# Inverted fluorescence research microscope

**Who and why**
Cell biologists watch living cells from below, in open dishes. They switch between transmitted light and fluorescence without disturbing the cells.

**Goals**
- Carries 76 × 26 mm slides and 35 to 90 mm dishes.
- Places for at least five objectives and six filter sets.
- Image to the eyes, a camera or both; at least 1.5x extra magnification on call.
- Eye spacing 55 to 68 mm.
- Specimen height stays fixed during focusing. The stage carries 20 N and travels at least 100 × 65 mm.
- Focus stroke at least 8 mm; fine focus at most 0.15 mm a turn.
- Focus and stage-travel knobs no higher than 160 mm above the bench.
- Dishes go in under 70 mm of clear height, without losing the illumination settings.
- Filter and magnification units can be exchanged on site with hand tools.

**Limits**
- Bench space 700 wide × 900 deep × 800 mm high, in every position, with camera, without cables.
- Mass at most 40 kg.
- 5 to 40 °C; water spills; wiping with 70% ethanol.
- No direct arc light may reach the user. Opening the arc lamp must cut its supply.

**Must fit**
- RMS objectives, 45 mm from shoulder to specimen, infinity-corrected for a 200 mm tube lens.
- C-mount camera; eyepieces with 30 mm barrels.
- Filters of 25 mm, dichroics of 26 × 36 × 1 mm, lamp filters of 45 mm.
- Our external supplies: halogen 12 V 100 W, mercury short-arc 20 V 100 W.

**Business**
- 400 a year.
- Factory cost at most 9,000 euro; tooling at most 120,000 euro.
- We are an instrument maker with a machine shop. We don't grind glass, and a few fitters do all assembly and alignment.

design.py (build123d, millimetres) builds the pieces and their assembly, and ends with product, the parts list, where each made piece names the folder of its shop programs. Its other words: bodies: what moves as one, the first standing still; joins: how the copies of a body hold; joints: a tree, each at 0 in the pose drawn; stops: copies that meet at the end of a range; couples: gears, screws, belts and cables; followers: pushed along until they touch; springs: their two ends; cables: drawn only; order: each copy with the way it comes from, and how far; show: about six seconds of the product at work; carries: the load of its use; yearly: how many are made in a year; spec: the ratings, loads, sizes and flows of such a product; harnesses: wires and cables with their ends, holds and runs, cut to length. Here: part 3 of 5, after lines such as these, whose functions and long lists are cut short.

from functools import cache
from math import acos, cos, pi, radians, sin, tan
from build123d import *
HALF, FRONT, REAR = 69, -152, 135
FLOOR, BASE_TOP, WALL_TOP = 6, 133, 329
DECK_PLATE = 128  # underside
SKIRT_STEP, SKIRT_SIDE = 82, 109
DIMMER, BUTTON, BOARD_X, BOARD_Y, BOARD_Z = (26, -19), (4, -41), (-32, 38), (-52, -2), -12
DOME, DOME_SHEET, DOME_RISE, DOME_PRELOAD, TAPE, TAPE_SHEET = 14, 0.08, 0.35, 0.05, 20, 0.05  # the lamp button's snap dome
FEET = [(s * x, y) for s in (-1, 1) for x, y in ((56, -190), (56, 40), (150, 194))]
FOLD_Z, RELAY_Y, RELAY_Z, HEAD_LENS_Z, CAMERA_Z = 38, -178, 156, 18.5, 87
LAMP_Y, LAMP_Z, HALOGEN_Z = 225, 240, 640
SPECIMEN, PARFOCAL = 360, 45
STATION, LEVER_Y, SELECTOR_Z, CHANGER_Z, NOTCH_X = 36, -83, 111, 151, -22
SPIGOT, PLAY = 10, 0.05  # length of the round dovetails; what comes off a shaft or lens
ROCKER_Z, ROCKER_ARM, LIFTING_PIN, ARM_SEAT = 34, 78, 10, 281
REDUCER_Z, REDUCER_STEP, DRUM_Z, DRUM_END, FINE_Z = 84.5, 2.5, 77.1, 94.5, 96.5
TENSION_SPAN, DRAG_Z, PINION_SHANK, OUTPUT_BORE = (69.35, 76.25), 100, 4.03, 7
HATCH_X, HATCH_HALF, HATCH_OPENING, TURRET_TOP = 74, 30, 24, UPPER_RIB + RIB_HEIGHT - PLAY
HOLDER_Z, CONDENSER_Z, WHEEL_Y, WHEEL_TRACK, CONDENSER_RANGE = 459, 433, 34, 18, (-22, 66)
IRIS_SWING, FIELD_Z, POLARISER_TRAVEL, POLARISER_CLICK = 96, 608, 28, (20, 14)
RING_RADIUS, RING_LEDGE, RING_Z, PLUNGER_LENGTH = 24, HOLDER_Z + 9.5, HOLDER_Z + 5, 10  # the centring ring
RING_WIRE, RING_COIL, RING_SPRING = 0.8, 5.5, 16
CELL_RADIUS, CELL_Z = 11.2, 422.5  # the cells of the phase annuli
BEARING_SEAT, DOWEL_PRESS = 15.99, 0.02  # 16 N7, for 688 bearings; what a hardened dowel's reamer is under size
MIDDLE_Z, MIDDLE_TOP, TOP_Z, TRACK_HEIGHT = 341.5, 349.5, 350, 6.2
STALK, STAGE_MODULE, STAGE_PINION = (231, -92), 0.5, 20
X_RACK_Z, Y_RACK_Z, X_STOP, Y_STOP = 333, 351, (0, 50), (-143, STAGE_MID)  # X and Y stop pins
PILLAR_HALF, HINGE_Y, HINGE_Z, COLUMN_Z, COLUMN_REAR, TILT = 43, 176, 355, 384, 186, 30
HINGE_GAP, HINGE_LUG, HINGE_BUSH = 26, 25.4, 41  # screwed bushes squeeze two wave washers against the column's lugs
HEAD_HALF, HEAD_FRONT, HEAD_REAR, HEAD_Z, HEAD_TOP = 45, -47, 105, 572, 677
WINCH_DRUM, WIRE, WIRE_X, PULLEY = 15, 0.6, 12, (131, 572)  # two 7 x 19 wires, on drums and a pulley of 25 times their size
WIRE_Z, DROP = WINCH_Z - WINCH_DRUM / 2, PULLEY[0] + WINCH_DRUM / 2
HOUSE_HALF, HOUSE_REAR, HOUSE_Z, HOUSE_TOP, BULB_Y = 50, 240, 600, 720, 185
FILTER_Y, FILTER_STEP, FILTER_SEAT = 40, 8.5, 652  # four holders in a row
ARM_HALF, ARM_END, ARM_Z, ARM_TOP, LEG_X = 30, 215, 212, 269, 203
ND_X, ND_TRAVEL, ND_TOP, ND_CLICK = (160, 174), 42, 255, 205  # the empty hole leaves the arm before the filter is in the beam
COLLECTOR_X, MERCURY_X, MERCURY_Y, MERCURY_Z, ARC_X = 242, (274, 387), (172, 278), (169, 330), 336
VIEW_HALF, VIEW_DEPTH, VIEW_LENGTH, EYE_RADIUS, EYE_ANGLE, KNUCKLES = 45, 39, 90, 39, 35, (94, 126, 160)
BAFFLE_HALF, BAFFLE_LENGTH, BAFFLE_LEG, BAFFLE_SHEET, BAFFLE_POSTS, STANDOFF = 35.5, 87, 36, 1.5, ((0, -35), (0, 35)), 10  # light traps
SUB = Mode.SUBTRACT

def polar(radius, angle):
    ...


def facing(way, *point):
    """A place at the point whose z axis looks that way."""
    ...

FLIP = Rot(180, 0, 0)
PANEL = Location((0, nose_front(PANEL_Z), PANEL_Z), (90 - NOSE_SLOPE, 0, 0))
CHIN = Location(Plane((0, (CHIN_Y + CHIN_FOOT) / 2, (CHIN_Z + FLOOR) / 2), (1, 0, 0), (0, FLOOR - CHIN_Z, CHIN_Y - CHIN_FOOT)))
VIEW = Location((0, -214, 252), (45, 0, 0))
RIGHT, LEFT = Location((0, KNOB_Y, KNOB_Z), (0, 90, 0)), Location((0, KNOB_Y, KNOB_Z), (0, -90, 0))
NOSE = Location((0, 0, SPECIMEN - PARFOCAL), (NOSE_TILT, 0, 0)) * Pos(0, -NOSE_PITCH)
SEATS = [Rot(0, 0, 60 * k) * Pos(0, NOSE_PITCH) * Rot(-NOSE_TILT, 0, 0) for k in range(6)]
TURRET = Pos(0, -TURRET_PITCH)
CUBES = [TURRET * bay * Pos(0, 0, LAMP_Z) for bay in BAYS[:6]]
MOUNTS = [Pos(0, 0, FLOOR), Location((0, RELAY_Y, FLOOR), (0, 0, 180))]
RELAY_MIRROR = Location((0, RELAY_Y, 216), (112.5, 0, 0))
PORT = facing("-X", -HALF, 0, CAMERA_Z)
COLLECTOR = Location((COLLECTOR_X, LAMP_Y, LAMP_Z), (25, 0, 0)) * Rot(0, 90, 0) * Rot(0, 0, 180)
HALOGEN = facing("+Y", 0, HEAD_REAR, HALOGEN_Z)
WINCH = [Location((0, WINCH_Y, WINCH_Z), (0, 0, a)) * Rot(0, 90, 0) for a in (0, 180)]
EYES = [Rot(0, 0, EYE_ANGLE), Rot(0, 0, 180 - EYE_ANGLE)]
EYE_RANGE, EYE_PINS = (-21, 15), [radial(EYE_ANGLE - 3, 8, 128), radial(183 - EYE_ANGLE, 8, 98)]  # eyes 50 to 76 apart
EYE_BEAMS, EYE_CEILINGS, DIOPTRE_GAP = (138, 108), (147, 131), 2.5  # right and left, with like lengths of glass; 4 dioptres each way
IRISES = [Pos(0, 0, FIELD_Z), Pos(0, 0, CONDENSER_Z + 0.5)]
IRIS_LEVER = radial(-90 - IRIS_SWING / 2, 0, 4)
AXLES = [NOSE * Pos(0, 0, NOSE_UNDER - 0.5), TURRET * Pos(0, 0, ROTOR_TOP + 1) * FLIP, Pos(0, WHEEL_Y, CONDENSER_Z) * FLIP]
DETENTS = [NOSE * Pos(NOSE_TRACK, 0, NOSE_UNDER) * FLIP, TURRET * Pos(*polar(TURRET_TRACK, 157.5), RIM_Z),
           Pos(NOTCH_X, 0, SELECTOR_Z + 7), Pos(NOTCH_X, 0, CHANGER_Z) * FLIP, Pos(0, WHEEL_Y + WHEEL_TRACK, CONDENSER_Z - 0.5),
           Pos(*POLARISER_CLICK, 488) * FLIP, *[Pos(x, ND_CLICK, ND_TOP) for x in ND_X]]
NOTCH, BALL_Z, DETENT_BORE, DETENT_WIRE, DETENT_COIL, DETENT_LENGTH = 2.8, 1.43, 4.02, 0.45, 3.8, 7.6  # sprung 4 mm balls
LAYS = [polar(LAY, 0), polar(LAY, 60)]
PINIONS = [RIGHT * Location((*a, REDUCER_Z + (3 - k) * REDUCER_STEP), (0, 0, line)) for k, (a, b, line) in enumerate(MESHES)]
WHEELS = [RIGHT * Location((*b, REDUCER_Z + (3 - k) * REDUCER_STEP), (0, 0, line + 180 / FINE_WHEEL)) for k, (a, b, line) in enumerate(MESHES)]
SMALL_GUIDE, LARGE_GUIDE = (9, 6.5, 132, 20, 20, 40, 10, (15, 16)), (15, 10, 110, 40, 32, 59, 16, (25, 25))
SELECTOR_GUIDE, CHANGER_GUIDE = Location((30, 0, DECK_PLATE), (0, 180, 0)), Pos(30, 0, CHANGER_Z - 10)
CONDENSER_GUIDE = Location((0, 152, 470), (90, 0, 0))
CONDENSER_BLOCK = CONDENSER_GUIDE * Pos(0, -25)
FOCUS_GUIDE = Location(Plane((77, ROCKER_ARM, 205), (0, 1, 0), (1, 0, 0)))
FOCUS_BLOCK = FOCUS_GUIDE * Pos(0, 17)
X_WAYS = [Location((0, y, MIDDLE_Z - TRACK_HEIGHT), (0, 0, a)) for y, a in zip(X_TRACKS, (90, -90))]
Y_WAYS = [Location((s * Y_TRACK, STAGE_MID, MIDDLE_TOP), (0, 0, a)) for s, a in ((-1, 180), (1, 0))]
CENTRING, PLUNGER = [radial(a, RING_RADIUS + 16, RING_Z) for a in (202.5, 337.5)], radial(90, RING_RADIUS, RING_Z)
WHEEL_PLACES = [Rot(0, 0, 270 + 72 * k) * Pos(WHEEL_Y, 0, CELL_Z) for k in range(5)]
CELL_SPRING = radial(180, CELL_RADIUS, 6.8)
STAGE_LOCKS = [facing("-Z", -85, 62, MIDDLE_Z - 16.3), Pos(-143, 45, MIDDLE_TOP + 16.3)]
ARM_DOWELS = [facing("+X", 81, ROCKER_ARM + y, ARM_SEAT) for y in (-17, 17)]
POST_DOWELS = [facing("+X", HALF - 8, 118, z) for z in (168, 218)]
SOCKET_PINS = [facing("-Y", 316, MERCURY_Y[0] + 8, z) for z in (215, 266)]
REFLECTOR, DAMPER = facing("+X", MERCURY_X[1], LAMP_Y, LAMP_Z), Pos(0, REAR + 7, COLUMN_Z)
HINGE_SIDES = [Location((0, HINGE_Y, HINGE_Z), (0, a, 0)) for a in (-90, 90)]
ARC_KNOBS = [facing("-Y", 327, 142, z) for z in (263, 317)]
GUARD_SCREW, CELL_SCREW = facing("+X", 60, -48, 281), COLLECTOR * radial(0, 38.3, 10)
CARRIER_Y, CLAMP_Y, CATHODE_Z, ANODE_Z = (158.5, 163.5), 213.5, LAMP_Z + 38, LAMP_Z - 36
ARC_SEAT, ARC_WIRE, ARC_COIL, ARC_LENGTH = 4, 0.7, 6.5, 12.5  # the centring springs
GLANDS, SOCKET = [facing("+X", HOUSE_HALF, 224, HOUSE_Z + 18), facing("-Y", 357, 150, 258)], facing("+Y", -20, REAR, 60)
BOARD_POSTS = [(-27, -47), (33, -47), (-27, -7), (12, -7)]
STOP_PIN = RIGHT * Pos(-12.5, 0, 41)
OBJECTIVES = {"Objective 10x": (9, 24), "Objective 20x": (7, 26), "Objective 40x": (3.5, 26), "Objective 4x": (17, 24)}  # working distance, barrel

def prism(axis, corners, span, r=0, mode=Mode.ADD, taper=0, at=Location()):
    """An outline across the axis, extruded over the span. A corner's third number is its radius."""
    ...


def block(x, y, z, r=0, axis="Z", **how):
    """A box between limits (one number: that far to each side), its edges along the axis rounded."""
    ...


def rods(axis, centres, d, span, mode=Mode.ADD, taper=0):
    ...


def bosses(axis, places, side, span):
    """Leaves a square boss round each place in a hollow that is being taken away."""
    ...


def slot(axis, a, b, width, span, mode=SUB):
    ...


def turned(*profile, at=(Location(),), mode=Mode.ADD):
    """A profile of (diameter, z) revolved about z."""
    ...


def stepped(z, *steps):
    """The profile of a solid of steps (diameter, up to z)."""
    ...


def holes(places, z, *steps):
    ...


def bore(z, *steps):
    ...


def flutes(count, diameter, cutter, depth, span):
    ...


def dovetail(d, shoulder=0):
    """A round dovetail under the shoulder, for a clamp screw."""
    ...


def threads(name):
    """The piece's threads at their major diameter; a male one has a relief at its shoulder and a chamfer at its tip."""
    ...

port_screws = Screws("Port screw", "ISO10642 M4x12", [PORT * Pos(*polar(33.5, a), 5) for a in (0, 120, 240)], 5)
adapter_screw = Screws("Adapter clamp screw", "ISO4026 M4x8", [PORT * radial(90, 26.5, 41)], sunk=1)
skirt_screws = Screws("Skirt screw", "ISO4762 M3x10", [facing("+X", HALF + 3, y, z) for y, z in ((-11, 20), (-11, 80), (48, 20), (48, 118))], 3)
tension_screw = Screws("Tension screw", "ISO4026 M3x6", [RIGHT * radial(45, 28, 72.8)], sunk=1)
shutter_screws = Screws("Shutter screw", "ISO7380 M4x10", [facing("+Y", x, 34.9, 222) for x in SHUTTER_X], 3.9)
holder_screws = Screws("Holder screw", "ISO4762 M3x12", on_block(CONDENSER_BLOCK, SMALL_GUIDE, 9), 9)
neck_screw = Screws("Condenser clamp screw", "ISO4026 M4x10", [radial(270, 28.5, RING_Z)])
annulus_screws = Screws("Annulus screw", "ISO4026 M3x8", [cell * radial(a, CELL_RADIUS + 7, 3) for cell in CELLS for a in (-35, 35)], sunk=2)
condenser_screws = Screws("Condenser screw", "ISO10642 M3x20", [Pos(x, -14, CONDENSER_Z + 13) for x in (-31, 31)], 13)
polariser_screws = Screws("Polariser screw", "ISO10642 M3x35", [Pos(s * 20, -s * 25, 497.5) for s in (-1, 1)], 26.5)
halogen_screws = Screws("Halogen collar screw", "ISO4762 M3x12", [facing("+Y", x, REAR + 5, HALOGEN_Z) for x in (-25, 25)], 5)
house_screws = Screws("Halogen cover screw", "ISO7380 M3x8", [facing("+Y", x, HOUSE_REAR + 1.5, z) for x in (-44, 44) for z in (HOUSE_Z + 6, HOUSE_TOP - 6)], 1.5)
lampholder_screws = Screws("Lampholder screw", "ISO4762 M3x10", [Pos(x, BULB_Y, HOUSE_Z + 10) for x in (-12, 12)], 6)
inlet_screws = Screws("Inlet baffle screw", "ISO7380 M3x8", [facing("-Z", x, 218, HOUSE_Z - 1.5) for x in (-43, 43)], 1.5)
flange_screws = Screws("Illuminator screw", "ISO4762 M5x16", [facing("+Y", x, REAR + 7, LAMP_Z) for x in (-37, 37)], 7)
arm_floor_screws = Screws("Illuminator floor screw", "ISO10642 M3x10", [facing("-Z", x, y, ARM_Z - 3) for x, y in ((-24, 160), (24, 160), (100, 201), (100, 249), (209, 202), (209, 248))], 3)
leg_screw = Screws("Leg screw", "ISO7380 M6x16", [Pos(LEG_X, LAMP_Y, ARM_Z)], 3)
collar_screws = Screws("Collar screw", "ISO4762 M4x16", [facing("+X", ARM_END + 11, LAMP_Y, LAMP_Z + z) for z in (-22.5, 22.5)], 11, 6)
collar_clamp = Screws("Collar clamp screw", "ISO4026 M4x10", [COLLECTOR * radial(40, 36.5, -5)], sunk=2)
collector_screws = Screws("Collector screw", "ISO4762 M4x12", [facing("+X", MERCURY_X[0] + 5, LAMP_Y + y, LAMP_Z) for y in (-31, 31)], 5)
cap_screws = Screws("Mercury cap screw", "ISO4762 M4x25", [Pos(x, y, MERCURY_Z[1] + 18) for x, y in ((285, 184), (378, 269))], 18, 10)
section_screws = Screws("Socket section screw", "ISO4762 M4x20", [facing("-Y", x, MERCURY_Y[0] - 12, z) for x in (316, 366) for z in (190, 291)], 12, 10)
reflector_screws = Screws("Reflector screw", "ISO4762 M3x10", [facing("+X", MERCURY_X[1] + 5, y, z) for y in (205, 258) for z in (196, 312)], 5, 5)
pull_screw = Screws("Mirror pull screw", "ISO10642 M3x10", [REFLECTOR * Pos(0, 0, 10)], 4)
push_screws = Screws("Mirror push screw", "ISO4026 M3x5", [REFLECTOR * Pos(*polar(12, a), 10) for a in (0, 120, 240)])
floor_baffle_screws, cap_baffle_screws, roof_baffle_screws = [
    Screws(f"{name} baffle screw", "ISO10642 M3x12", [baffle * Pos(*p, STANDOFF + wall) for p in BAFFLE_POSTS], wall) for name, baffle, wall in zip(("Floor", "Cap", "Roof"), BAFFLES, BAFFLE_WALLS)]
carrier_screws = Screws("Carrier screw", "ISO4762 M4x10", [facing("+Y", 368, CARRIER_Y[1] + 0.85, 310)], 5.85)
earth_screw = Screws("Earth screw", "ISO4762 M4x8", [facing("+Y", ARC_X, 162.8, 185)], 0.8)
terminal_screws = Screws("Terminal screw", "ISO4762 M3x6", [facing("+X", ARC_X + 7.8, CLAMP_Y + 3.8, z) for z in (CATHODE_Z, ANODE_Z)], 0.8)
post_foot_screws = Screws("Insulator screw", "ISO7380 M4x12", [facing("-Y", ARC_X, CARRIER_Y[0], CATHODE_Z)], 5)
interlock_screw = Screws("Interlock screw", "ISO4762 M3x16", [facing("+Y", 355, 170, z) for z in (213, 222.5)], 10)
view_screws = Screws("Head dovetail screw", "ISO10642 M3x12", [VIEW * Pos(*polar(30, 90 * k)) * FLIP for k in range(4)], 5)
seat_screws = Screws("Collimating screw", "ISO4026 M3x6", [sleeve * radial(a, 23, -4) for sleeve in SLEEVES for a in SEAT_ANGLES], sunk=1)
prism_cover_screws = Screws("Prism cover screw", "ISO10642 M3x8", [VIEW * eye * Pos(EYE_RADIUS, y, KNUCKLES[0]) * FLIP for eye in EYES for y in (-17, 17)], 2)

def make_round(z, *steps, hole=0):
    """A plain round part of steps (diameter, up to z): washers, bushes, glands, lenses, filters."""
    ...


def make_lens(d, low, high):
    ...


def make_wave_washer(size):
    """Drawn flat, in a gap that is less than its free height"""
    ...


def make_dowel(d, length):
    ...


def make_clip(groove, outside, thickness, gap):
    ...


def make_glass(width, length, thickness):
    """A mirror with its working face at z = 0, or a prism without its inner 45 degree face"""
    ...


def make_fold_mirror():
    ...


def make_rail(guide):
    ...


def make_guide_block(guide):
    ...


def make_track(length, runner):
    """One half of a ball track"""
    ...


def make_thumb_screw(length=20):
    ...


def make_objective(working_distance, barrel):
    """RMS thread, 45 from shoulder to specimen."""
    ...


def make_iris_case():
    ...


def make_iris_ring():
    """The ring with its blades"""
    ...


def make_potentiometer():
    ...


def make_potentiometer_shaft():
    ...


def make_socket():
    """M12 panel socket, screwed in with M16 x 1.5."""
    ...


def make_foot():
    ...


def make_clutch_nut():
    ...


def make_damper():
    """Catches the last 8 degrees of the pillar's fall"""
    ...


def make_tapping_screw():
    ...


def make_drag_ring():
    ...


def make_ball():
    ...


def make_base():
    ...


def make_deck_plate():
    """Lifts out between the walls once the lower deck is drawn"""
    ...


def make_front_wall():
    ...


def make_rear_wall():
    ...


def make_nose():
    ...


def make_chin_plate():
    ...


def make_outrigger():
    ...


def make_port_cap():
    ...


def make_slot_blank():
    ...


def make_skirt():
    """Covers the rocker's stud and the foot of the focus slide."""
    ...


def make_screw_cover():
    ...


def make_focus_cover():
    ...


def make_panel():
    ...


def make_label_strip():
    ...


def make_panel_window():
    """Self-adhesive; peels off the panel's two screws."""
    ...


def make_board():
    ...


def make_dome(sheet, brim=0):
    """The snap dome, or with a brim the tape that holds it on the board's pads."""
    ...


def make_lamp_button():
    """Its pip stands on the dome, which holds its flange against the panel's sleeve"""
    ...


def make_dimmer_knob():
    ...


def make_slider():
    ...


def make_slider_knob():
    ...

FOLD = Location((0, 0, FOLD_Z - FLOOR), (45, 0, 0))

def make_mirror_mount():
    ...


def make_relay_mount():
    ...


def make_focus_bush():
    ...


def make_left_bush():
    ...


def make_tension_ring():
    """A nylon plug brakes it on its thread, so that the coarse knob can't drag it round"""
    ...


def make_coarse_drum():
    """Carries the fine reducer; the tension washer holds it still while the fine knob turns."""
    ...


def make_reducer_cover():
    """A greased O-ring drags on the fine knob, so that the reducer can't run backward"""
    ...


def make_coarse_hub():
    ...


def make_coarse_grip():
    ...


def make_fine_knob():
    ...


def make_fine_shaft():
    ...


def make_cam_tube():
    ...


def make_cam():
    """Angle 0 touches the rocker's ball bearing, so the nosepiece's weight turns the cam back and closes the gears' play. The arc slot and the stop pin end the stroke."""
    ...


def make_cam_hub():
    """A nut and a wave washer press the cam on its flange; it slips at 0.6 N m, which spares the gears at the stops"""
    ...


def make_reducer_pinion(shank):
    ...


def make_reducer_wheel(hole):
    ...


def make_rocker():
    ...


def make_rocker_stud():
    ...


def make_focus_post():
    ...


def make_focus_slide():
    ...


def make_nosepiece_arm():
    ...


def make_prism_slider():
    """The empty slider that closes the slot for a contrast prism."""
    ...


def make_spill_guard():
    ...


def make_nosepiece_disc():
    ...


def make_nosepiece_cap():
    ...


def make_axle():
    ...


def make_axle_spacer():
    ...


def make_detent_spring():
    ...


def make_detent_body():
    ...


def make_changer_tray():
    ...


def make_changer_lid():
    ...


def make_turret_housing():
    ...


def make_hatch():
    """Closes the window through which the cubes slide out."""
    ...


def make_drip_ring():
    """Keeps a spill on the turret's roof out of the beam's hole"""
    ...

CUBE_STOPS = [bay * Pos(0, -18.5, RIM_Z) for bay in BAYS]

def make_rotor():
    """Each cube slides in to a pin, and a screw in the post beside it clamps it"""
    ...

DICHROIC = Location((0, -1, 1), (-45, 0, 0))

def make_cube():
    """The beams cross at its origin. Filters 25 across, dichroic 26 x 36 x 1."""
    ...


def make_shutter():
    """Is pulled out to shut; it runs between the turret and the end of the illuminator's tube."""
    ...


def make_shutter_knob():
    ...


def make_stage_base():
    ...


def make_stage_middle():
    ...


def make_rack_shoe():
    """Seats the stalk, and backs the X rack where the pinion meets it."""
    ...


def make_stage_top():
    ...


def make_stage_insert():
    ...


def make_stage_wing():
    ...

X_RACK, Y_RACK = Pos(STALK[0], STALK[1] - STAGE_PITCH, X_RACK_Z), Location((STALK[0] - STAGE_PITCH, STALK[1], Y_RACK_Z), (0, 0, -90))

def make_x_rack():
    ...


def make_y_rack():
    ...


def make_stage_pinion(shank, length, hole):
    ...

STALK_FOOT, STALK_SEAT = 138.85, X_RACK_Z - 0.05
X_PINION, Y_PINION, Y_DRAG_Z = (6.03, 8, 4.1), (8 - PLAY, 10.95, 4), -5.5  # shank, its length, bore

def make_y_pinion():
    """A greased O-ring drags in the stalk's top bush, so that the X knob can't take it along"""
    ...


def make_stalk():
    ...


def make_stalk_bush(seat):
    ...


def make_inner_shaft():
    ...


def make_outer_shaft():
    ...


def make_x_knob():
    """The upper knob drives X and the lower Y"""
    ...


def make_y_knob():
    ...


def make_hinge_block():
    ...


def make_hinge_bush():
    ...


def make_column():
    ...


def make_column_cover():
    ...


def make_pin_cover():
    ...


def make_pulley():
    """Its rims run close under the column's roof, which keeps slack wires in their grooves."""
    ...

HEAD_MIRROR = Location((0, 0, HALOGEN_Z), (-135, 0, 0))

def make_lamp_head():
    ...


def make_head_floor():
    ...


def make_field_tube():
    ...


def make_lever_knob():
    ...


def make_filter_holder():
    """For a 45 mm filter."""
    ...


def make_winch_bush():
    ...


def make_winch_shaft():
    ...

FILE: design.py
def make_baffle():
    """Stands between a lamp and its vents, so that no ray gets out; under the burner it is a tray for splinters"""
    with BuildPart() as part:
        for wall, mode in ((0, Mode.ADD), (BAFFLE_SHEET, SUB)):
            x, top, r = BAFFLE_HALF - wall, BAFFLE_SHEET - wall, 2 * BAFFLE_SHEET - wall
            prism("Y", [(-x, BAFFLE_SHEET - BAFFLE_LEG), (-x, top, r), (x, top, r), (x, BAFFLE_SHEET - BAFFLE_LEG)], (-BAFFLE_LENGTH / 2, BAFFLE_LENGTH / 2), mode=mode)
        rods("Z", BAFFLE_POSTS, 4.2, (0, BAFFLE_SHEET), SUB)
    return part.part


def vents(screws):
    """The slots in the wall that a baffle's screws go through"""
    x, y, z = (screws.places[0].position + screws.places[1].position) / 2
    for k in range(8):
        slot("Z", (x + 7 * (k - 3.5), y - 25.5), (x + 7 * (k - 3.5), y + 25.5), 4, (z - screws.grip, z + screws.grip))
    screws.clear()


def halogen_casting():
    with BuildPart() as part:
        plan = lambda w: [(w - HOUSE_HALF, HOUSE_REAR), (w - HOUSE_HALF, REAR + 8 + w / 2), (8 + w / 2 - HOUSE_HALF, REAR + 1.25 * w)]
        outline = lambda w: plan(w) + [(-x, y) for x, y in plan(w)[::-1]]
        prism("Z", outline(0), (HOUSE_Z, HOUSE_TOP))
        fillet([e for e in part.edges() if e.center().Y < HOUSE_REAR and e.center().Z in (HOUSE_Z, HOUSE_TOP)], 2)
        with BuildPart(mode=SUB):
            prism("Z", outline(4), (HOUSE_Z + 4, HOUSE_TOP - 4))
            bosses("Y", house_screws.places, 10, (REAR, HOUSE_REAR))
    return part.part


def make_halogen_house():
    with BuildPart() as part:
        add(halogen_casting())
        holes([HALOGEN], 30, (36, 36))
        vents(roof_baffle_screws)
        for x in range(-32, 33, 8):  # air inlets
            slot("Z", (x, 205), (x, 225), 4, (HOUSE_Z, HOUSE_Z + 4))
        threads("Halogen house")
        halogen_screws.clear()
        house_screws.tap()
        lampholder_screws.tap()
        inlet_screws.tap()
    return part.part


def make_inlet_baffle():
    """A trough under the air inlets, open in front and behind; it catches the filament's light"""
    with BuildPart() as part:
        half = [(37.5, HOUSE_Z - 9.5, 3), (37.5, HOUSE_Z - 1.5, 1.5), (47, HOUSE_Z - 1.5, 0), (47, HOUSE_Z, 0), (36, HOUSE_Z, 3), (36, HOUSE_Z - 8, 1.5)]
        prism("Y", half + [(-x, z, r) for x, z, r in half[::-1]], (197, 239.8))
        inlet_screws.clear()
    return part.part


def make_halogen_cover():
    with BuildPart() as part:
        block(HOUSE_HALF, (HOUSE_REAR, HOUSE_REAR + 1.5), (HOUSE_Z, HOUSE_TOP), 2, "Y")
        house_screws.clear()
    return part.part


# Condenser


def holder_casting():
    with BuildPart() as part:
        rods("Z", [(0, 0)], 74, (HOLDER_Z, HOLDER_Z + 12))
        prism("Z", [(-9, 0), (9, 0), (9, 70), (15, 133), (-15, 133), (-9, 70)], (HOLDER_Z, HOLDER_Z + 12))
        block(15, (133, 142), (425, HOLDER_Z + 12))
        bore(HOLDER_Z, (48, HOLDER_Z + 12))
    return part.part


def make_condenser_holder():
    with BuildPart() as part:
        add(holder_casting())
        bore(HOLDER_Z, (2 * RING_RADIUS + 3, RING_LEDGE), (2 * RING_RADIUS + 10, HOLDER_Z + 12))
        holes([PLUNGER], 0, (6.1, PLUNGER_LENGTH + RING_SPRING))
        holes(neck_screw.places, -5, (7, 10))
        rods("Z", [(x, DROP) for x in (-WIRE_X, WIRE_X)], 1.5, (HOLDER_Z + 4, HOLDER_Z + 12), SUB)
        rods("X", [(DROP, HOLDER_Z + 4)], 3.5, (-15, 15), SUB)  # for the wires' crimped ends
        threads("Condenser holder")
        holder_screws.clear()
        polariser_screws.tap()
    return part.part


def make_centring_ring():
    """Clamps the condenser and hangs on the holder's ledge; a sprung plunger holds it against the two centring screws"""
    with BuildPart() as part:
        turned(*stepped(HOLDER_Z, (2 * RING_RADIUS, RING_LEDGE), (2 * RING_RADIUS + 7, HOLDER_Z + 11.9)))
        bore(HOLDER_Z, (40, HOLDER_Z + 12))
        neck_screw.tap(through=10)
    return part.part


def make_centring_spring():
    return make_round(0, (RING_COIL, RING_SPRING), hole=RING_COIL - 2 * RING_WIRE)


def make_condenser_neck():
    with BuildPart() as part:
        rods("Z", [(0, 0)], 46, (0, 10))
        dovetail(40)
        threads("Condenser neck")
        bore(-SPIGOT, (25, 18))
    return part.part


def make_condenser_plate():
    with BuildPart() as part:
        span = (CONDENSER_Z, CONDENSER_Z + 13)
        rods("Z", [(0, 0)], 80, span)
        block(14, (0, 62), span, 8)
        fillet([e for e in part.edges().filter_by(Axis.Z) if 30 < e.center().Y < 40], 7)
        rods("Z", [(0, 0)], 46, (CONDENSER_Z, CONDENSER_Z + 16))
        holes([Location()], CONDENSER_Z, (44, CONDENSER_Z + 8.5))
        prism("Z", [(0, 0), polar(70, -145), (0, -70), polar(70, -35)], (CONDENSER_Z, CONDENSER_Z + 8.5), mode=SUB)
        threads("Condenser plate")
        condenser_screws.clear()
    return part.part


def make_condenser_front():
    with BuildPart() as part:
        prism("Z", [(-44, 26, 4), (-44, -22, 6), (-22, -38, 20), (22, -38, 20), (44, -22, 6), (44, 26, 4)], (414, CONDENSER_Z))
        rods("Z", [(0, WHEEL_Y)], 102, (420.5, CONDENSER_Z), SUB)
        threads("Condenser front")
        condenser_screws.tap()
    return part.part


def make_condenser_wheel():
    with BuildPart() as part:
        rods("Z", [(0, 0)], 100, (421, CONDENSER_Z - 0.5))
        bore(421, (BEARING_SEAT, 431), (14, CONDENSER_Z))
        holes(WHEEL_PLACES[::4], -2, (22, 11))
        holes(WHEEL_PLACES[1:4], -2, (19, 0), (24, 11))
        holes([place * CELL_SPRING for place in WHEEL_PLACES[1:4]], -30, (4.1, DETENT_LENGTH))
        annulus_screws.tap(Pos(0, WHEEL_Y), through=9)
        rods("Z", [polar(WHEEL_TRACK, 90 + 72 * k) for k in range(5)], NOTCH, (430.5, CONDENSER_Z), SUB)
        flutes(50, 100, 4, 0.6, (421, CONDENSER_Z))
    return part.part


def make_annulus_cell():
    """A spring holds it against two centring screws, whose tips run in its groove"""
    with BuildPart() as part:
        turned(*stepped(0, (2 * CELL_RADIUS, 1.4), (2 * CELL_RADIUS - 2, 4.6), (2 * CELL_RADIUS, 9)))
        bore(0, (15, 7), (17, 9))
    return part.part


def make_condenser_barrel():
    with BuildPart() as part:
        turned((0, 0), (52, 0), (52, -8), (45, -8), (45, -29), (43, -30), (0, -30))
        threads("Condenser barrel")
        bore(-30, (32, -4), (25, 6))
    return part.part


def make_polariser_housing():
    with BuildPart() as part:
        block(31, 31, (HOLDER_Z + 12, 494.2), 8)
        bore(HOLDER_Z, (30, 497))
        block(32, 19.2, (487.8, 494.2), mode=SUB)
        block(16, (-32, 0), (487.8, 494.2), mode=SUB)
        threads("Polariser housing")
        polariser_screws.clear()
    return part.part


def make_polariser_cap():
    with BuildPart() as part:
        block(31, 31, (494.2, 497.5), 8)
        rods("Z", [(0, 0)], 50, (497.5, 502))
        bore(494, (30, 502))
        polariser_screws.clear()
    return part.part


def make_polariser_slider():
    with BuildPart() as part:
        ear = [(POLARISER_TRAVEL - 16, -19), (POLARISER_TRAVEL - 16, -25), (16, -25), (16, -19)]  # stops in the housing's window
        prism("Z", [(-29, -19, 3), *ear, (62, -19, 10), (62, 19, 10), (-29, 19, 3)], (488, 494))
        rods("Z", [(0, 0), (POLARISER_TRAVEL, 0)], 25.3, (488, 494), SUB)
        rods("Z", [(POLARISER_CLICK[0] + x, POLARISER_CLICK[1]) for x in (0, POLARISER_TRAVEL)], NOTCH, (488, 490), SUB)
        rods("X", [(0, 491)], 3 - DOWEL_PRESS, (-29, -21), SUB)
    return part.part


# Fluorescence illuminator; its lenses are set in ceramic cement

ARM_MIRROR = facing((1, -1, 0), 0, LAMP_Y, LAMP_Z)
ARM_PLAN = [(-ARM_HALF, REAR), (ARM_HALF, REAR), (ARM_HALF, LAMP_Y - ARM_HALF, 4), (ARM_END, LAMP_Y - ARM_HALF), (ARM_END, LAMP_Y + ARM_HALF), (20, LAMP_Y + ARM_HALF, 6), (-ARM_HALF, 205, 6)]


def illuminator_casting():
    with BuildPart() as part:
        prism("Z", ARM_PLAN, (ARM_Z, ARM_TOP))
        block(43, (REAR, REAR + 7), (ARM_Z, ARM_TOP))
        block((95, 128), (186, 198), (254, ARM_TOP), 2)
        with BuildPart(mode=SUB):
            prism("Z", [(-26, REAR + 7), (26, REAR + 7), (26, 199), (209, 199), (209, 251), (21.76, 251), (-26, 203.24)], (ARM_Z, ARM_TOP - 4), 3)
            bosses("Z", arm_floor_screws.places, 11, (ARM_Z, ARM_TOP))
        block((ND_X[0] - 8, ND_X[1] + 8), (198, ND_CLICK + 6), (ND_TOP + 0.5, ARM_TOP))
        for x in ND_X:
            block((x - 2.9, x + 2.9), (190, 260), (ARM_Z, ND_TOP + 0.5), mode=SUB)
    return part.part


def make_illuminator_arm():
    with BuildPart() as part:
        add(illuminator_casting())
        rods("Y", [(0, LAMP_Z)], 38, (REAR, REAR + 7), SUB)
        rods("X", [(LAMP_Y, LAMP_Z)], 30, (200, ARM_END), SUB)
        threads("Illuminator arm")
        flange_screws.clear()
        arm_floor_screws.tap()
        collar_screws.tap()
    return part.part


def make_illuminator_floor():
    with BuildPart() as part:
        prism("Z", ARM_PLAN, (ARM_Z - 3, ARM_Z))
        arm_floor_screws.clear()
        leg_screw.clear()
    return part.part


def make_illuminator_spigot():
    """Its tube encloses the raw beam up to the shutter"""
    with BuildPart() as part:
        turned(*stepped(-7, (38.04, 0), (39.95, 27), (30, 100.5)))
        bore(-7, (32, 24), (25, 100.5))
    return part.part


def make_filter_slider():
    with BuildPart() as part:
        near, far = LAMP_Y - ARM_HALF, LAMP_Y + ARM_HALF + ND_TRAVEL
        prism("X", [(near - 5, ARM_Z + 0.15, 2), (far + 6, ARM_Z + 0.15, 2), (far + 6, 263, 2), (far, 263), (far, ND_TOP), (near, ND_TOP), (near, 263), (near - 5, 263, 2)], (-2.5, 2.5))
        rods("X", [(LAMP_Y, LAMP_Z), (LAMP_Y + ND_TRAVEL, LAMP_Z)], 25.3, (-3, 3), SUB)
        rods("Z", [(0, ND_CLICK), (0, ND_CLICK + ND_TRAVEL)], NOTCH, (ND_TOP - 2, ND_TOP), SUB)
    return part.part


def make_upper_leg():
    with BuildPart() as part:
        turned((0, 145), (19, 145), (20, 145.5), (20, ARM_Z - 3), (0, ARM_Z - 3))
        bore(145, (6.8, 162))
        threads("Upper leg")
        leg_screw.tap(Pos(LEG_X, LAMP_Y))
    return part.part


def make_lower_leg():
    with BuildPart() as part:
        turned((0, 21), (19, 21), (20, 21.5), (20, 144.5), (19, 145), (0, 145))
        bore(21, (5, 44))
        threads("Lower leg")
    return part.part


def make_levelling_foot():
    with BuildPart() as part:
        turned((0, 0), (20, 0), (20, 2.5), (27, 2.5), (28, 3), (28, 8.5), (27, 9), (0, 9))
        threads("Levelling foot")
    return part.part


def make_collar():
    with BuildPart() as part:
        back = ARM_END - COLLECTOR_X
        turned((0, back), (73, back), (76, back + 1.5), (76, -0.5), (75, 0), (0, 0))
        bore(back, (26, -17), (30, -SPIGOT - 0.5), (56, 0))
        collar_screws.clear(COLLECTOR)
        collar_clamp.tap(COLLECTOR)
    return part.part


def make_collector():
    with BuildPart() as part:
        length = MERCURY_X[0] - COLLECTOR_X
        turned((0, 0), (76, 0), (78, 1), (78, length), (0, length))
        dovetail(56)
        bore(-SPIGOT, (36, -3), (44, length))
        block((38.3, 40), 20, (2, 18), mode=SUB)
        slot("X", (0, 7), (0, 13), 4.4, (15, 40))
        collector_screws.tap(COLLECTOR)
    return part.part


def make_lens_cell():
    """Reaches into the house, to hold its lens 22 from the arc; its flange covers the knob's slot at every setting"""
    with BuildPart() as part:
        turned(*stepped(0, (44 - PLAY, 22), (30, 76)))
        bore(0, (23, 68), (25, 76))
        threads("Lens cell")
    return part.part

def mercury_plan(wall, front=0):
    (left, right), (near, far) = MERCURY_X, MERCURY_Y
    left, right, near, far, cut = left + wall, right - wall, near + (front or wall), far - wall, 12 - wall / 2
    return [(left + cut, near), (right, near), (right, far), (left + cut, far), (left, far - cut), (left, near + cut)]


def mercury_casting():
    with BuildPart() as part:
        prism("Z", mercury_plan(0), MERCURY_Z, 3)
        with BuildPart(mode=SUB):
            prism("Z", mercury_plan(5, 8), (MERCURY_Z[0] + 5, MERCURY_Z[1]), 3)
            bosses("Z", cap_screws.places, 13, MERCURY_Z)
    return part.part


def make_mercury_house():
    with BuildPart() as part:
        add(mercury_casting())
        vents(floor_baffle_screws)
        rods("X", [(LAMP_Y, LAMP_Z)], 40, MERCURY_X, SUB)
        block((324, 358), (MERCURY_Y[0], MERCURY_Y[0] + 8), (192, 288), 6, "Y", mode=SUB)
        block((346, 372), (MERCURY_Y[0], MERCURY_Y[0] + 8), (240, 276), 6, "Y", mode=SUB)
        holes(SOCKET_PINS, 0, (4, 8))
        collector_screws.clear()
        for screws in (cap_screws, section_screws, reflector_screws):
            screws.tap()
    return part.part


def mercury_cap_casting():
    with BuildPart() as part:
        prism("Z", mercury_plan(0.5), (MERCURY_Z[1], 357), 3)
        chamfer(part.faces().sort_by(Axis.Z)[-1].edges(), 1.5)
        with BuildPart(mode=SUB):
            prism("Z", mercury_plan(4.5), (MERCURY_Z[1], 353), 3)
            bosses("Z", cap_screws.places, 20, (MERCURY_Z[1], 357))
    return part.part


def make_mercury_cap():
    with BuildPart() as part:
        add(mercury_cap_casting())
        vents(cap_baffle_screws)
        cap_screws.clear()
    return part.part


def socket_section_casting():
    with BuildPart() as part:
        back = MERCURY_Y[0]
        prism("Z", [(309, back), (309, 150), (373, 150), (391, 168), (391, back)], (175, 327))
        with BuildPart(mode=SUB):
            prism("Z", [(313, back), (313, 154), (371, 154), (386, 169), (386, back)], (179, 323))
            bosses("Y", section_screws.places + SOCKET_PINS, 12, (150, back))
            rods("Y", [(p.position.X, p.position.Z) for p in carrier_screws.places], 8, (150, CARRIER_Y[0]), SUB)
            block((ARC_X - 6, ARC_X + 6), (150, 162), (175, 191), mode=SUB)
            block((350, 365), (150, 160), (208, 232), mode=SUB)
        rods("Y", [(p.position.X, p.position.Z) for p in ARC_KNOBS], 12, (142, 150))
    return part.part


def make_socket_section():
    with BuildPart() as part:
        add(socket_section_casting())
        threads("Socket section")
        section_screws.clear()
        holes(SOCKET_PINS, 8, (4.2, 25))
        holes(ARC_KNOBS, -12, (7.5, -ARC_SEAT), (4.5, 0))
        for screws in (carrier_screws, earth_screw, interlock_screw):
            screws.tap()
    return part.part


def make_burner_carrier():
    """Rocks on one screw; springs press it from the wall and the two knobs draw it back, which moves the arc 0.6 each way"""
    with BuildPart() as part:
        prism("Y", [(323, 257), (343, 257), (343, 302), (374, 302), (374, 321.5), (323, 321.5)], CARRIER_Y, 2)
        threads("Burner carrier")
        carrier_screws.clear()
        post_foot_screws.clear()
    return part.part


def make_arc_spring():
    return make_round(0, (ARC_COIL, ARC_LENGTH), hole=ARC_COIL - 2 * ARC_WIRE)


CLAMPS = [Location((ARC_X, CLAMP_Y, z), (-90, 0, 0)) for z in (CATHODE_Z, ANODE_Z)]


def clamp_blank(name):
    with BuildPart() as part:
        rods("Z", [(0, 0)], 14, (0, 22))
        threads(name)
        bore(10, (3.3, 12))
    return part.part


def make_clamp(name, cap, shoulder=7):
    """The burner is pushed up to a shoulder in its upper clamp, which sets the arc's height; the lower one hangs on the burner, so that heat doesn't strain the quartz."""
    with BuildPart() as part:
        add(clamp_blank(name))
        rods("Y", [(0, LAMP_Y - CLAMP_Y)], cap + 0.1, (-shoulder, 7), SUB)
        rods("Y", [(0, LAMP_Y - CLAMP_Y)], 3.5, (-7, 7), SUB)
        holes(terminal_screws.within(CLAMPS[0])[:1], -9, (2.5, -7.5), (3, 0))
    return part.part


def make_reflector_cover():
    with BuildPart() as part:
        span = (MERCURY_X[1], MERCURY_X[1] + 10)
        prism("X", [(174, 175), (276, 175), (276, 327), (174, 327), (174, 272), (202, 272, 5), (202, 222, 5), (174, 222)], span, 2)
        holes([REFLECTOR], 0, (38, 6))
        reflector_screws.clear()
        pull_screw.clear()
        push_screws.tap(through=4)
    return part.part


def make_mirror_cell():
    """One screw draws it against three, which tilt and focus the rear mirror"""
    with BuildPart() as part:
        rods("Z", [(0, 0)], 36, (-1, 5))
        threads("Mirror cell")
    return part.part


# Camera port and viewing head


def make_camera_port():
    with BuildPart() as part:
        turned(*stepped(0, (79, 5), (54, 46)))
        bore(0, (34, 46 - SPIGOT - 0.5), (40, 46))
        port_screws.clear(PORT)
        adapter_screw.tap(PORT)
    return part.part


def make_camera_adapter():
    with BuildPart() as part:
        turned((0, 0), (54, 0), (54, 18), (42, 24), (42, 46), (0, 46))
        dovetail(40)
        threads("Camera adapter")
        bore(-SPIGOT, (21, 50))
    return part.part


def head_casting():
    with BuildPart() as part:
        block(VIEW_HALF, VIEW_DEPTH, (0.5, VIEW_LENGTH), 4)
        fillet(part.faces().sort_by(Axis.Z)[-1].edges(), 3)
        with BuildPart(mode=SUB):
            block(VIEW_HALF - 4, VIEW_DEPTH - 4, (0, VIEW_LENGTH - 8), 3)
            for k in range(4):
                slot("Z", polar(30, 90 * k), polar(VIEW_HALF, 90 * k), 9, (5, VIEW_LENGTH))
    return part.part


def make_head_body():
    with BuildPart() as part:
        add(head_casting())
        threads("Head body")
        view_screws.tap(VIEW)
    return part.part


def make_head_dovetail():
    with BuildPart() as part:
        rods("Z", [(0, 0)], 69, (0, 5))
        rods("Z", [(0, 0)], 36, (5, HEAD_LENS_Z + 7))
        dovetail(50)
        bore(-SPIGOT, (26, HEAD_LENS_Z), (30, HEAD_LENS_Z + 7))
        view_screws.clear(VIEW)
    return part.part


def hinge_tube_blank():
    with BuildPart() as part:
        turned(*stepped(VIEW_LENGTH, (30, KNUCKLES[0] - PLAY), (24 - PLAY, 159.5)))
        threads("Hinge tube")
        bore(VIEW_LENGTH - 8, (14.5, 149))
    return part.part


def make_hinge_tube():
    """Each eye's prism reaches the axis through a window"""
    with BuildPart() as part:
        add(hinge_tube_blank())
        for eye, z in zip(EYES, EYE_BEAMS):
            block((-1, 13), 13, (z - 7.3, z + 7.3), mode=SUB, at=eye)
        holes(EYE_PINS, -2, (3, 5))
    return part.part


def make_hinge_cap():
    with BuildPart() as part:
        turned((0, 159.5), (16.8, 159.5), (16.8, 160.65), (30, 160.65), (30, 168), (28, 169.5), (0, 169.5))
        threads("Hinge cap")
    return part.part


def prism_housing_casting(hand):
    """hand 1: the right one, on the upper knuckle; -1: the left one, on the lower."""
    low, middle, top = KNUCKLES
    knuckle, flank_point = (middle + 0.05, top) if hand > 0 else (low, middle), polar(23, -108 * hand)
    with BuildPart() as part:
        rods("Z", [(EYE_RADIUS, 0)], 46, (low + 2, top))
        prism("Z", [(0, 0), polar(31.4, 35 * hand), (EYE_RADIUS, 0), (EYE_RADIUS + flank_point[0], 0.98 * flank_point[1]), polar(14, -55 * hand)], (low + 2, top))
        rods("Z", [(0, 0)], 31, (low, knuckle[0]) if hand > 0 else (middle, top), SUB)
        rods("Z", [(0, 0)], 30, knuckle)
        block((22, EYE_RADIUS + 11), 11, (low, EYE_CEILINGS[hand < 0]), 2, mode=SUB)
        block((0, EYE_RADIUS), 7.5, (low, EYE_BEAMS[hand < 0] + 7), mode=SUB)
    return part.part


def make_prism_housing(hand):
    with BuildPart() as part:
        add(prism_housing_casting(hand))
        bore(KNUCKLES[0], (24, KNUCKLES[2]))
        holes([Pos(EYE_RADIUS, 0)], KNUCKLES[1], (18, KNUCKLES[2] - 9), (37.5, KNUCKLES[2]))
        holes(seat_screws.within(VIEW * EYES[0])[:3], -6, (3, 1))
        prism_cover_screws.tap(VIEW * EYES[hand < 0])
    return part.part


def make_prism_cover():
    with BuildPart() as part:
        span = (KNUCKLES[0], KNUCKLES[0] + 2)
        rods("Z", [(EYE_RADIUS, 0)], 45, span)
        block((15.5, 30), 8, span)
        prism_cover_screws.clear(VIEW * EYES[0])
    return part.part


def eyepiece_seat_blank():
    return make_round(-9, (35.5, -6), (34, 0))


def make_eyepiece_seat():
    """Three screws shift it 1 each way, to bring both eyes' images together, and hold it down by its lip"""
    with BuildPart() as part:
        add(eyepiece_seat_blank())
        threads("Eyepiece seat")
    return part.part


def make_eyepiece_sleeve():
    """For a 30 mm eyepiece."""
    with BuildPart() as part:
        turned((0, 0), (37, 0), (37, 2), (35, 4), (35, 28), (0, 28))
        threads("Eyepiece sleeve")
        bore(-8, (22, 6), (30, 28))
    return part.part


def make_dioptre_ring():
    """Its fine thread locks itself, in damping grease."""
    with BuildPart() as part:
        turned((0, DIOPTRE_GAP), (44, DIOPTRE_GAP), (44, 9), (41, 9), (41, 27), (39, 28), (0, 28))
        flutes(24, 44, 4, 0.5, (0, 9))
        threads("Dioptre ring")
        bore(-6, (22, 6), (30, 28))
    return part.part


PRISM, FILTER, LENS = make_glass(41, 26, 36), make_lens(25, -1.5, 1.5), make_lens(30, 0, 7)
ROCKER = Pos(0, 0, ROCKER_Z)
SLIDERS = [Pos(0, 0, z) for z in (SELECTOR_Z, CHANGER_Z)]
FILTER_HOLDERS = [Pos(0, FILTER_Y + k * FILTER_STEP, HALOGEN_Z) for k in range(4)]
LEVERS = [iris * IRIS_LEVER * Pos(0, 0, 15.3 + length) for iris, length in zip(IRISES, (55, 30))]
NECK, ADAPTER, ROLLER = Pos(0, 0, HOLDER_Z) * FLIP, PORT * Pos(0, 0, 46), facing("+X", 42.5, -ROCKER_ARM, ROCKER_Z)
SPIGOT_PLACE = facing("-Y", 0, REAR, LAMP_Z)

if __name__ == "__main__":
    assembly = Compound(children=[
        Location() * make_base(),  # Base-1
        Location() * make_deck_plate(),  # Deck plate-1
        Location() * make_front_wall(),  # Front wall-1
        Location() * make_rear_wall(),  # Rear wall-1
        Location() * make_nose(),  # Nose-1
        CHIN * make_chin_plate(),  # Chin plate-1
        Location() * make_outrigger(),  # Outrigger-1
        *[Pos(*p, FLOOR) * make_foot() for p in FEET],  # Foot
        facing("+Y", 0, REAR, LAMP_Z - 65) * make_port_cap(),  # Port cap-1
        Location() * make_slot_blank(),  # Slot blank-1
        Location() * make_skirt(),  # Skirt-1
        *[Pos(x, place.position.Y, place.position.Z) * make_screw_cover() for x, place in zip([SKIRT_STEP] * 2 + [SKIRT_SIDE] * 2, skirt_screws.places)],  # Screw cover
        Location() * make_focus_cover(),  # Focus cover-1
        PANEL * make_panel(),  # Panel-1
        PANEL * make_label_strip(),  # Label strip-1
        PANEL * make_panel_window(),  # Panel window-1
        PANEL * Pos(0, 0, BOARD_Z - 1.6) * make_board(),  # Dimmer board-1
        *[PANEL * Pos(*p, BOARD_Z - 1.6) * FLIP * make_tapping_screw() for p in BOARD_POSTS],  # Board screw
        PANEL * Pos(*DIMMER, BOARD_Z) * make_potentiometer(),  # Potentiometer-1
        PANEL * Pos(*DIMMER, BOARD_Z) * make_potentiometer_shaft(),  # Potentiometer shaft-1
        PANEL * Pos(*DIMMER) * make_dimmer_knob(),  # Dimmer knob-1
        PANEL * Pos(*BUTTON, BOARD_Z) * make_dome(DOME_SHEET),  # Snap dome-1
        PANEL * Pos(*BUTTON, BOARD_Z + DOME_SHEET) * make_dome(TAPE_SHEET, TAPE),  # Retaining tape-1
        PANEL * Pos(*BUTTON) * make_lamp_button(),  # Lamp button-1
        SOCKET * make_socket(),  # Control socket-1
        *[mount * make_mirror_mount() for mount in MOUNTS],  # Mirror mount
        *[mount * FOLD * make_fold_mirror() for mount in MOUNTS],  # Fold mirror
        Location() * make_relay_mount(),  # Relay mount-1
        Pos(0, RELAY_Y, RELAY_Z) * make_lens(30, 0, 6),  # Relay lens-1
        RELAY_MIRROR * make_glass(26, 60, 3),  # Relay mirror-1
        Pos(0, 0, DECK_PLATE - 5) * LENS,  # Tube lens-1
        SELECTOR_GUIDE * make_rail(SMALL_GUIDE),  # Guide rail-1
        SELECTOR_GUIDE * make_guide_block(SMALL_GUIDE),  # Guide block-1
        CHANGER_GUIDE * make_rail(SMALL_GUIDE),  # Guide rail-2
        CHANGER_GUIDE * make_guide_block(SMALL_GUIDE),  # Guide block-2
        CONDENSER_GUIDE * make_rail(SMALL_GUIDE),  # Guide rail-3
        CONDENSER_BLOCK * make_guide_block(SMALL_GUIDE),  # Guide block-3
        *[place * make_slider() for place in SLIDERS],  # Slider
        *[place * Pos(0, LEVER_Y, 3.5) * make_slider_knob() for place in SLIDERS],  # Slider knob
        Pos(-7.5, -STATION, SELECTOR_Z) * PRISM,  # Camera prism-1
        Pos(-7.5, 0, SELECTOR_Z) * PRISM,  # Splitter prism-1
        Pos(-7.5, STATION, SELECTOR_Z) * PRISM,  # Clear prism-1
        Pos(0, -STATION, CHANGER_Z) * make_lens(24, 0, 40),  # Changer lens 2x-1
        Pos(0, STATION, CHANGER_Z) * make_lens(24, 0, 40),  # Changer lens 1.6x-1
        *[place * make_detent_body() for place in DETENTS],  # Detent body
        *[place * Pos(0, 0, BALL_Z + 1.4) * make_detent_spring() for place in DETENTS],  # Detent spring
        *[place * Pos(0, 0, BALL_Z) * make_ball() for place in DETENTS],  # Detent ball
        RIGHT * make_focus_bush(),  # Focus bush-1
        LEFT * make_left_bush(),  # Left bush-1
        RIGHT * make_tension_ring(),  # Tension ring-1
        tension_screw.places[0] * make_round(-20, (2.4, -6)),  # Tension plug-1
        *tension_screw.copies(),  # Tension screw
        RIGHT * Pos(0, 0, DRUM_Z - 0.55) * make_wave_washer(12),  # Tension washer-1
        RIGHT * make_coarse_drum(),  # Coarse drum-1
        RIGHT * Pos(0, 0, 82.05) * make_clip(11.5, 16, 1, 1),  # Drum circlip-1
        *[RIGHT * Pos(*p, 78) * make_dowel(2, 18) for p in LAYS],  # Lay pin
        PINIONS[0] * make_reducer_pinion(0),  # Fine pinion-1
        *[place * make_reducer_pinion(PINION_SHANK) for place in PINIONS[1:]],  # Reducer pinion
        *[place * make_reducer_wheel(4) for place in WHEELS[:3]],  # Reducer wheel
        WHEELS[3] * make_reducer_wheel(OUTPUT_BORE),  # Output wheel-1
        RIGHT * make_reducer_cover(),  # Reducer cover-1
        RIGHT * Pos(0, 0, DRAG_Z) * make_drag_ring(),  # Drag ring-1
        LEFT * make_coarse_hub(),  # Coarse hub-1
        *[side * make_coarse_grip() for side in (RIGHT, LEFT)],  # Coarse grip
        *[side * make_fine_knob() for side in (RIGHT, LEFT)],  # Fine knob
        RIGHT * make_fine_shaft(),  # Fine shaft-1
        RIGHT * make_cam_tube(),  # Cam tube-1
        RIGHT * make_cam(),  # Cam-1
        RIGHT * make_cam_hub(),  # Cam hub-1
        RIGHT * Pos(0, 0, 33.45) * make_wave_washer(12),  # Clutch washer-1
        RIGHT * Pos(0, 0, 27.35) * make_clutch_nut(),  # Clutch nut-1
        STOP_PIN * make_dowel(4, 28),  # Cam stop pin-1
        ROCKER * make_rocker(),  # Rocker-1
        ROCKER * Rot(0, 90, 0) * make_rocker_stud(),  # Rocker stud-1
        ROCKER * Rot(0, 90, 0) * Pos(0, 0, 49.225) * make_clip(6, 12, 0.7, 5),  # Rocker clip-1
        facing("+X", 42, -ROCKER_ARM, ROCKER_Z) * make_dowel(6, 16),  # Follower pin-1
        ROLLER * make_round(0, (8.2, 5), hole=6),  # Roller inner ring-1
        ROLLER * make_round(0, (13, 5), hole=8.3),  # Roller outer ring-1
        facing("+X", 50, ROCKER_ARM, ROCKER_Z) * make_dowel(LIFTING_PIN, 50),  # Lifting pin-1
        Location() * make_focus_post(),  # Focus post-1
        *[place * make_dowel(4, 24) for place in POST_DOWELS],  # Post dowel
        FOCUS_GUIDE * make_rail(LARGE_GUIDE),  # Focus rail-1
        FOCUS_BLOCK * make_guide_block(LARGE_GUIDE),  # Focus block-1
        Location() * make_focus_slide(),  # Focus slide-1
        Location() * make_nosepiece_arm(),  # Nosepiece arm-1
        *[place * make_dowel(4, 24) for place in ARM_DOWELS],  # Arm dowel
        Location((0, 0, 286), (0, 90, 0)) * Rot(0, 0, 90) * make_prism_slider(),  # Prism slider-1
        Location() * make_spill_guard(),  # Spill guard-1
        GUARD_SCREW * make_thumb_screw(),  # Guard screw-1
        NOSE * make_nosepiece_disc(),  # Nosepiece disc-1
        NOSE * SEATS[0] * make_objective(*OBJECTIVES["Objective 10x"]),  # Objective 10x-1
        NOSE * SEATS[1] * make_objective(*OBJECTIVES["Objective 20x"]),  # Objective 20x-1
        NOSE * SEATS[2] * make_objective(*OBJECTIVES["Objective 40x"]),  # Objective 40x-1
        NOSE * SEATS[5] * make_objective(*OBJECTIVES["Objective 4x"]),  # Objective 4x-1
        *[NOSE * seat * make_nosepiece_cap() for seat in SEATS[3:5]],  # Nosepiece cap
        *[place * make_axle() for place in AXLES],  # Axle
        *[place * make_axle_spacer() for place in AXLES],  # Axle spacer
        *[place * Pos(0, 0, z) * make_round(0, (10.6, 5), hole=8) for place in AXLES for z in (2, 7)],  # Bearing inner ring
        *[place * Pos(0, 0, z) * make_round(0, (16, 5), hole=10.7) for place in AXLES for z in (2, 7)],  # Bearing outer ring
        Location() * make_changer_tray(),  # Changer tray-1
        Location() * make_changer_lid(),  # Changer lid-1
        Location() * make_turret_housing(),  # Turret housing-1
        TURRET * make_rotor(),  # Turret rotor-1
        *[TURRET * place * make_dowel(3, 8) for place in CUBE_STOPS],  # Cube stop pin
        TURRET * make_hatch(),  # Hatch-1
        Pos(0, 0, TURRET_TOP) * make_drip_ring(),  # Drip ring-1
        *[place * make_cube() for place in CUBES],  # Cube
        *[place * DICHROIC * make_glass(26, 36, 1) for place in CUBES],  # Dichroic mirror
        *[place * facing("+Y", 0, 15.5, 0) * FILTER for place in CUBES],  # Excitation filter
        *[place * Pos(0, 0, -20.5) * FILTER for place in CUBES],  # Barrier filter
        Location() * make_shutter(),  # Shutter-1
        Location() * make_shutter_knob(),  # Shutter knob-1
        *[place * Pos(0, 0, -0.8) * make_wave_washer(4) for place in shutter_screws.places],  # Shutter washer
        Location() * make_stage_base(),  # Stage base-1
        Location() * make_stage_middle(),  # Stage middle-1
        Location() * make_stage_top(),  # Stage top-1
        Pos(0, 0, SPECIMEN) * make_stage_insert(),  # Stage insert-1
        Pos(0, 0, SPECIMEN + 1) * make_glass(76, 26, 1),  # Specimen slide-1
        Location() * make_stage_wing(),  # Stage wing-1
        *[way * make_track(230, False) for way in X_WAYS],  # X way
        *[way * make_track(230, True) for way in X_WAYS],  # X runner
        *[way * make_track(180, False) for way in Y_WAYS],  # Y way
        *[way * make_track(180, True) for way in Y_WAYS],  # Y runner
        Pos(*X_STOP, 331) * make_dowel(3, 16),  # X stop pin-1
        Pos(*Y_STOP, 342) * make_dowel(3, 12),  # Y stop pin-1
        X_RACK * make_x_rack(),  # X rack-1
        Y_RACK * make_y_rack(),  # Y rack-1
        Pos(*STALK) * make_stalk(),  # Stalk-1
        Pos(*STALK) * make_rack_shoe(),  # Rack shoe-1
        *[place * make_thumb_screw(16) for place in STAGE_LOCKS],  # Stage lock
        *[Pos(*STALK, z) * make_stalk_bush(10) for z in (STALK_FOOT, STALK_SEAT - 8)],  # Stalk bush
        Pos(*STALK) * make_outer_shaft(),  # Outer shaft-1
        Pos(*STALK) * make_inner_shaft(),  # Inner shaft-1
        Pos(*STALK, X_RACK_Z) * make_stage_pinion(*X_PINION),  # X pinion-1
        Pos(*STALK, Y_RACK_Z) * make_y_pinion(),  # Y pinion-1
        Pos(*STALK, STALK_FOOT - 0.8) * make_wave_washer(8),  # X washer-1
        Pos(*STALK, MIDDLE_Z) * make_stalk_bush(12),  # Top bush-1
        Pos(*STALK, Y_RACK_Z + Y_DRAG_Z) * make_drag_ring(),  # Drag ring-2
        Pos(*STALK) * make_x_knob(),  # X knob-1
        Pos(*STALK) * make_y_knob(),  # Y knob-1
        Location() * make_hinge_block(),  # Hinge block-1
        HINGE_SIDES[1] * Pos(0, 0, -35) * make_dowel(10, 70),  # Hinge pin-1
        *[side * make_hinge_bush() for side in HINGE_SIDES],  # Hinge bush
        *[side * Pos(0, 0, HINGE_LUG + PLAY) * make_wave_washer(10) for side in HINGE_SIDES],  # Hinge washer
        *[side * Pos(0, 0, PILLAR_HALF - 1.5) * make_pin_cover() for side in HINGE_SIDES],  # Pin cover
        DAMPER * make_damper(),  # Tilt damper-1
        DAMPER * make_round(-12.5, (2, 0)),  # Damper rod-1
        Location() * make_column(),  # Column-1
        Location() * make_column_cover(),  # Column cover-1
        Location((0, *PULLEY), (0, 90, 0)) * make_pulley(),  # Pulley-1
        facing("+X", -42.5, *PULLEY) * make_dowel(6, 85),  # Pulley pin-1
        Location() * make_lamp_head(),  # Lamp head-1
        Location() * make_head_floor(),  # Head floor-1
        HEAD_MIRROR * make_glass(36, 46, 3),  # Head mirror-1
        Location() * make_field_tube(),  # Field tube-1
        Pos(0, 0, HEAD_Z) * make_lens(38, 0, 6),  # Field lens-1
        *[place * make_iris_case() for place in IRISES],  # Iris case
        *[place * make_iris_ring() for place in IRISES],  # Iris ring
        LEVERS[0] * make_round(-55, (3, 0)),  # Field lever-1
        LEVERS[1] * make_round(-30, (3, 0)),  # Aperture lever-1
        *[place * Pos(0, 0, -4.5) * make_lever_knob() for place in LEVERS],  # Lever knob
        *[place * make_filter_holder() for place in FILTER_HOLDERS],  # Filter holder
        *[place * Rot(90, 0, 0) * make_lens(45, -1.5, 1.5) for place in FILTER_HOLDERS[2:]],  # Lamp filter
        *[side * make_winch_bush() for side in WINCH],  # Winch bush
        WINCH[0] * make_winch_shaft(),  # Winch shaft-1
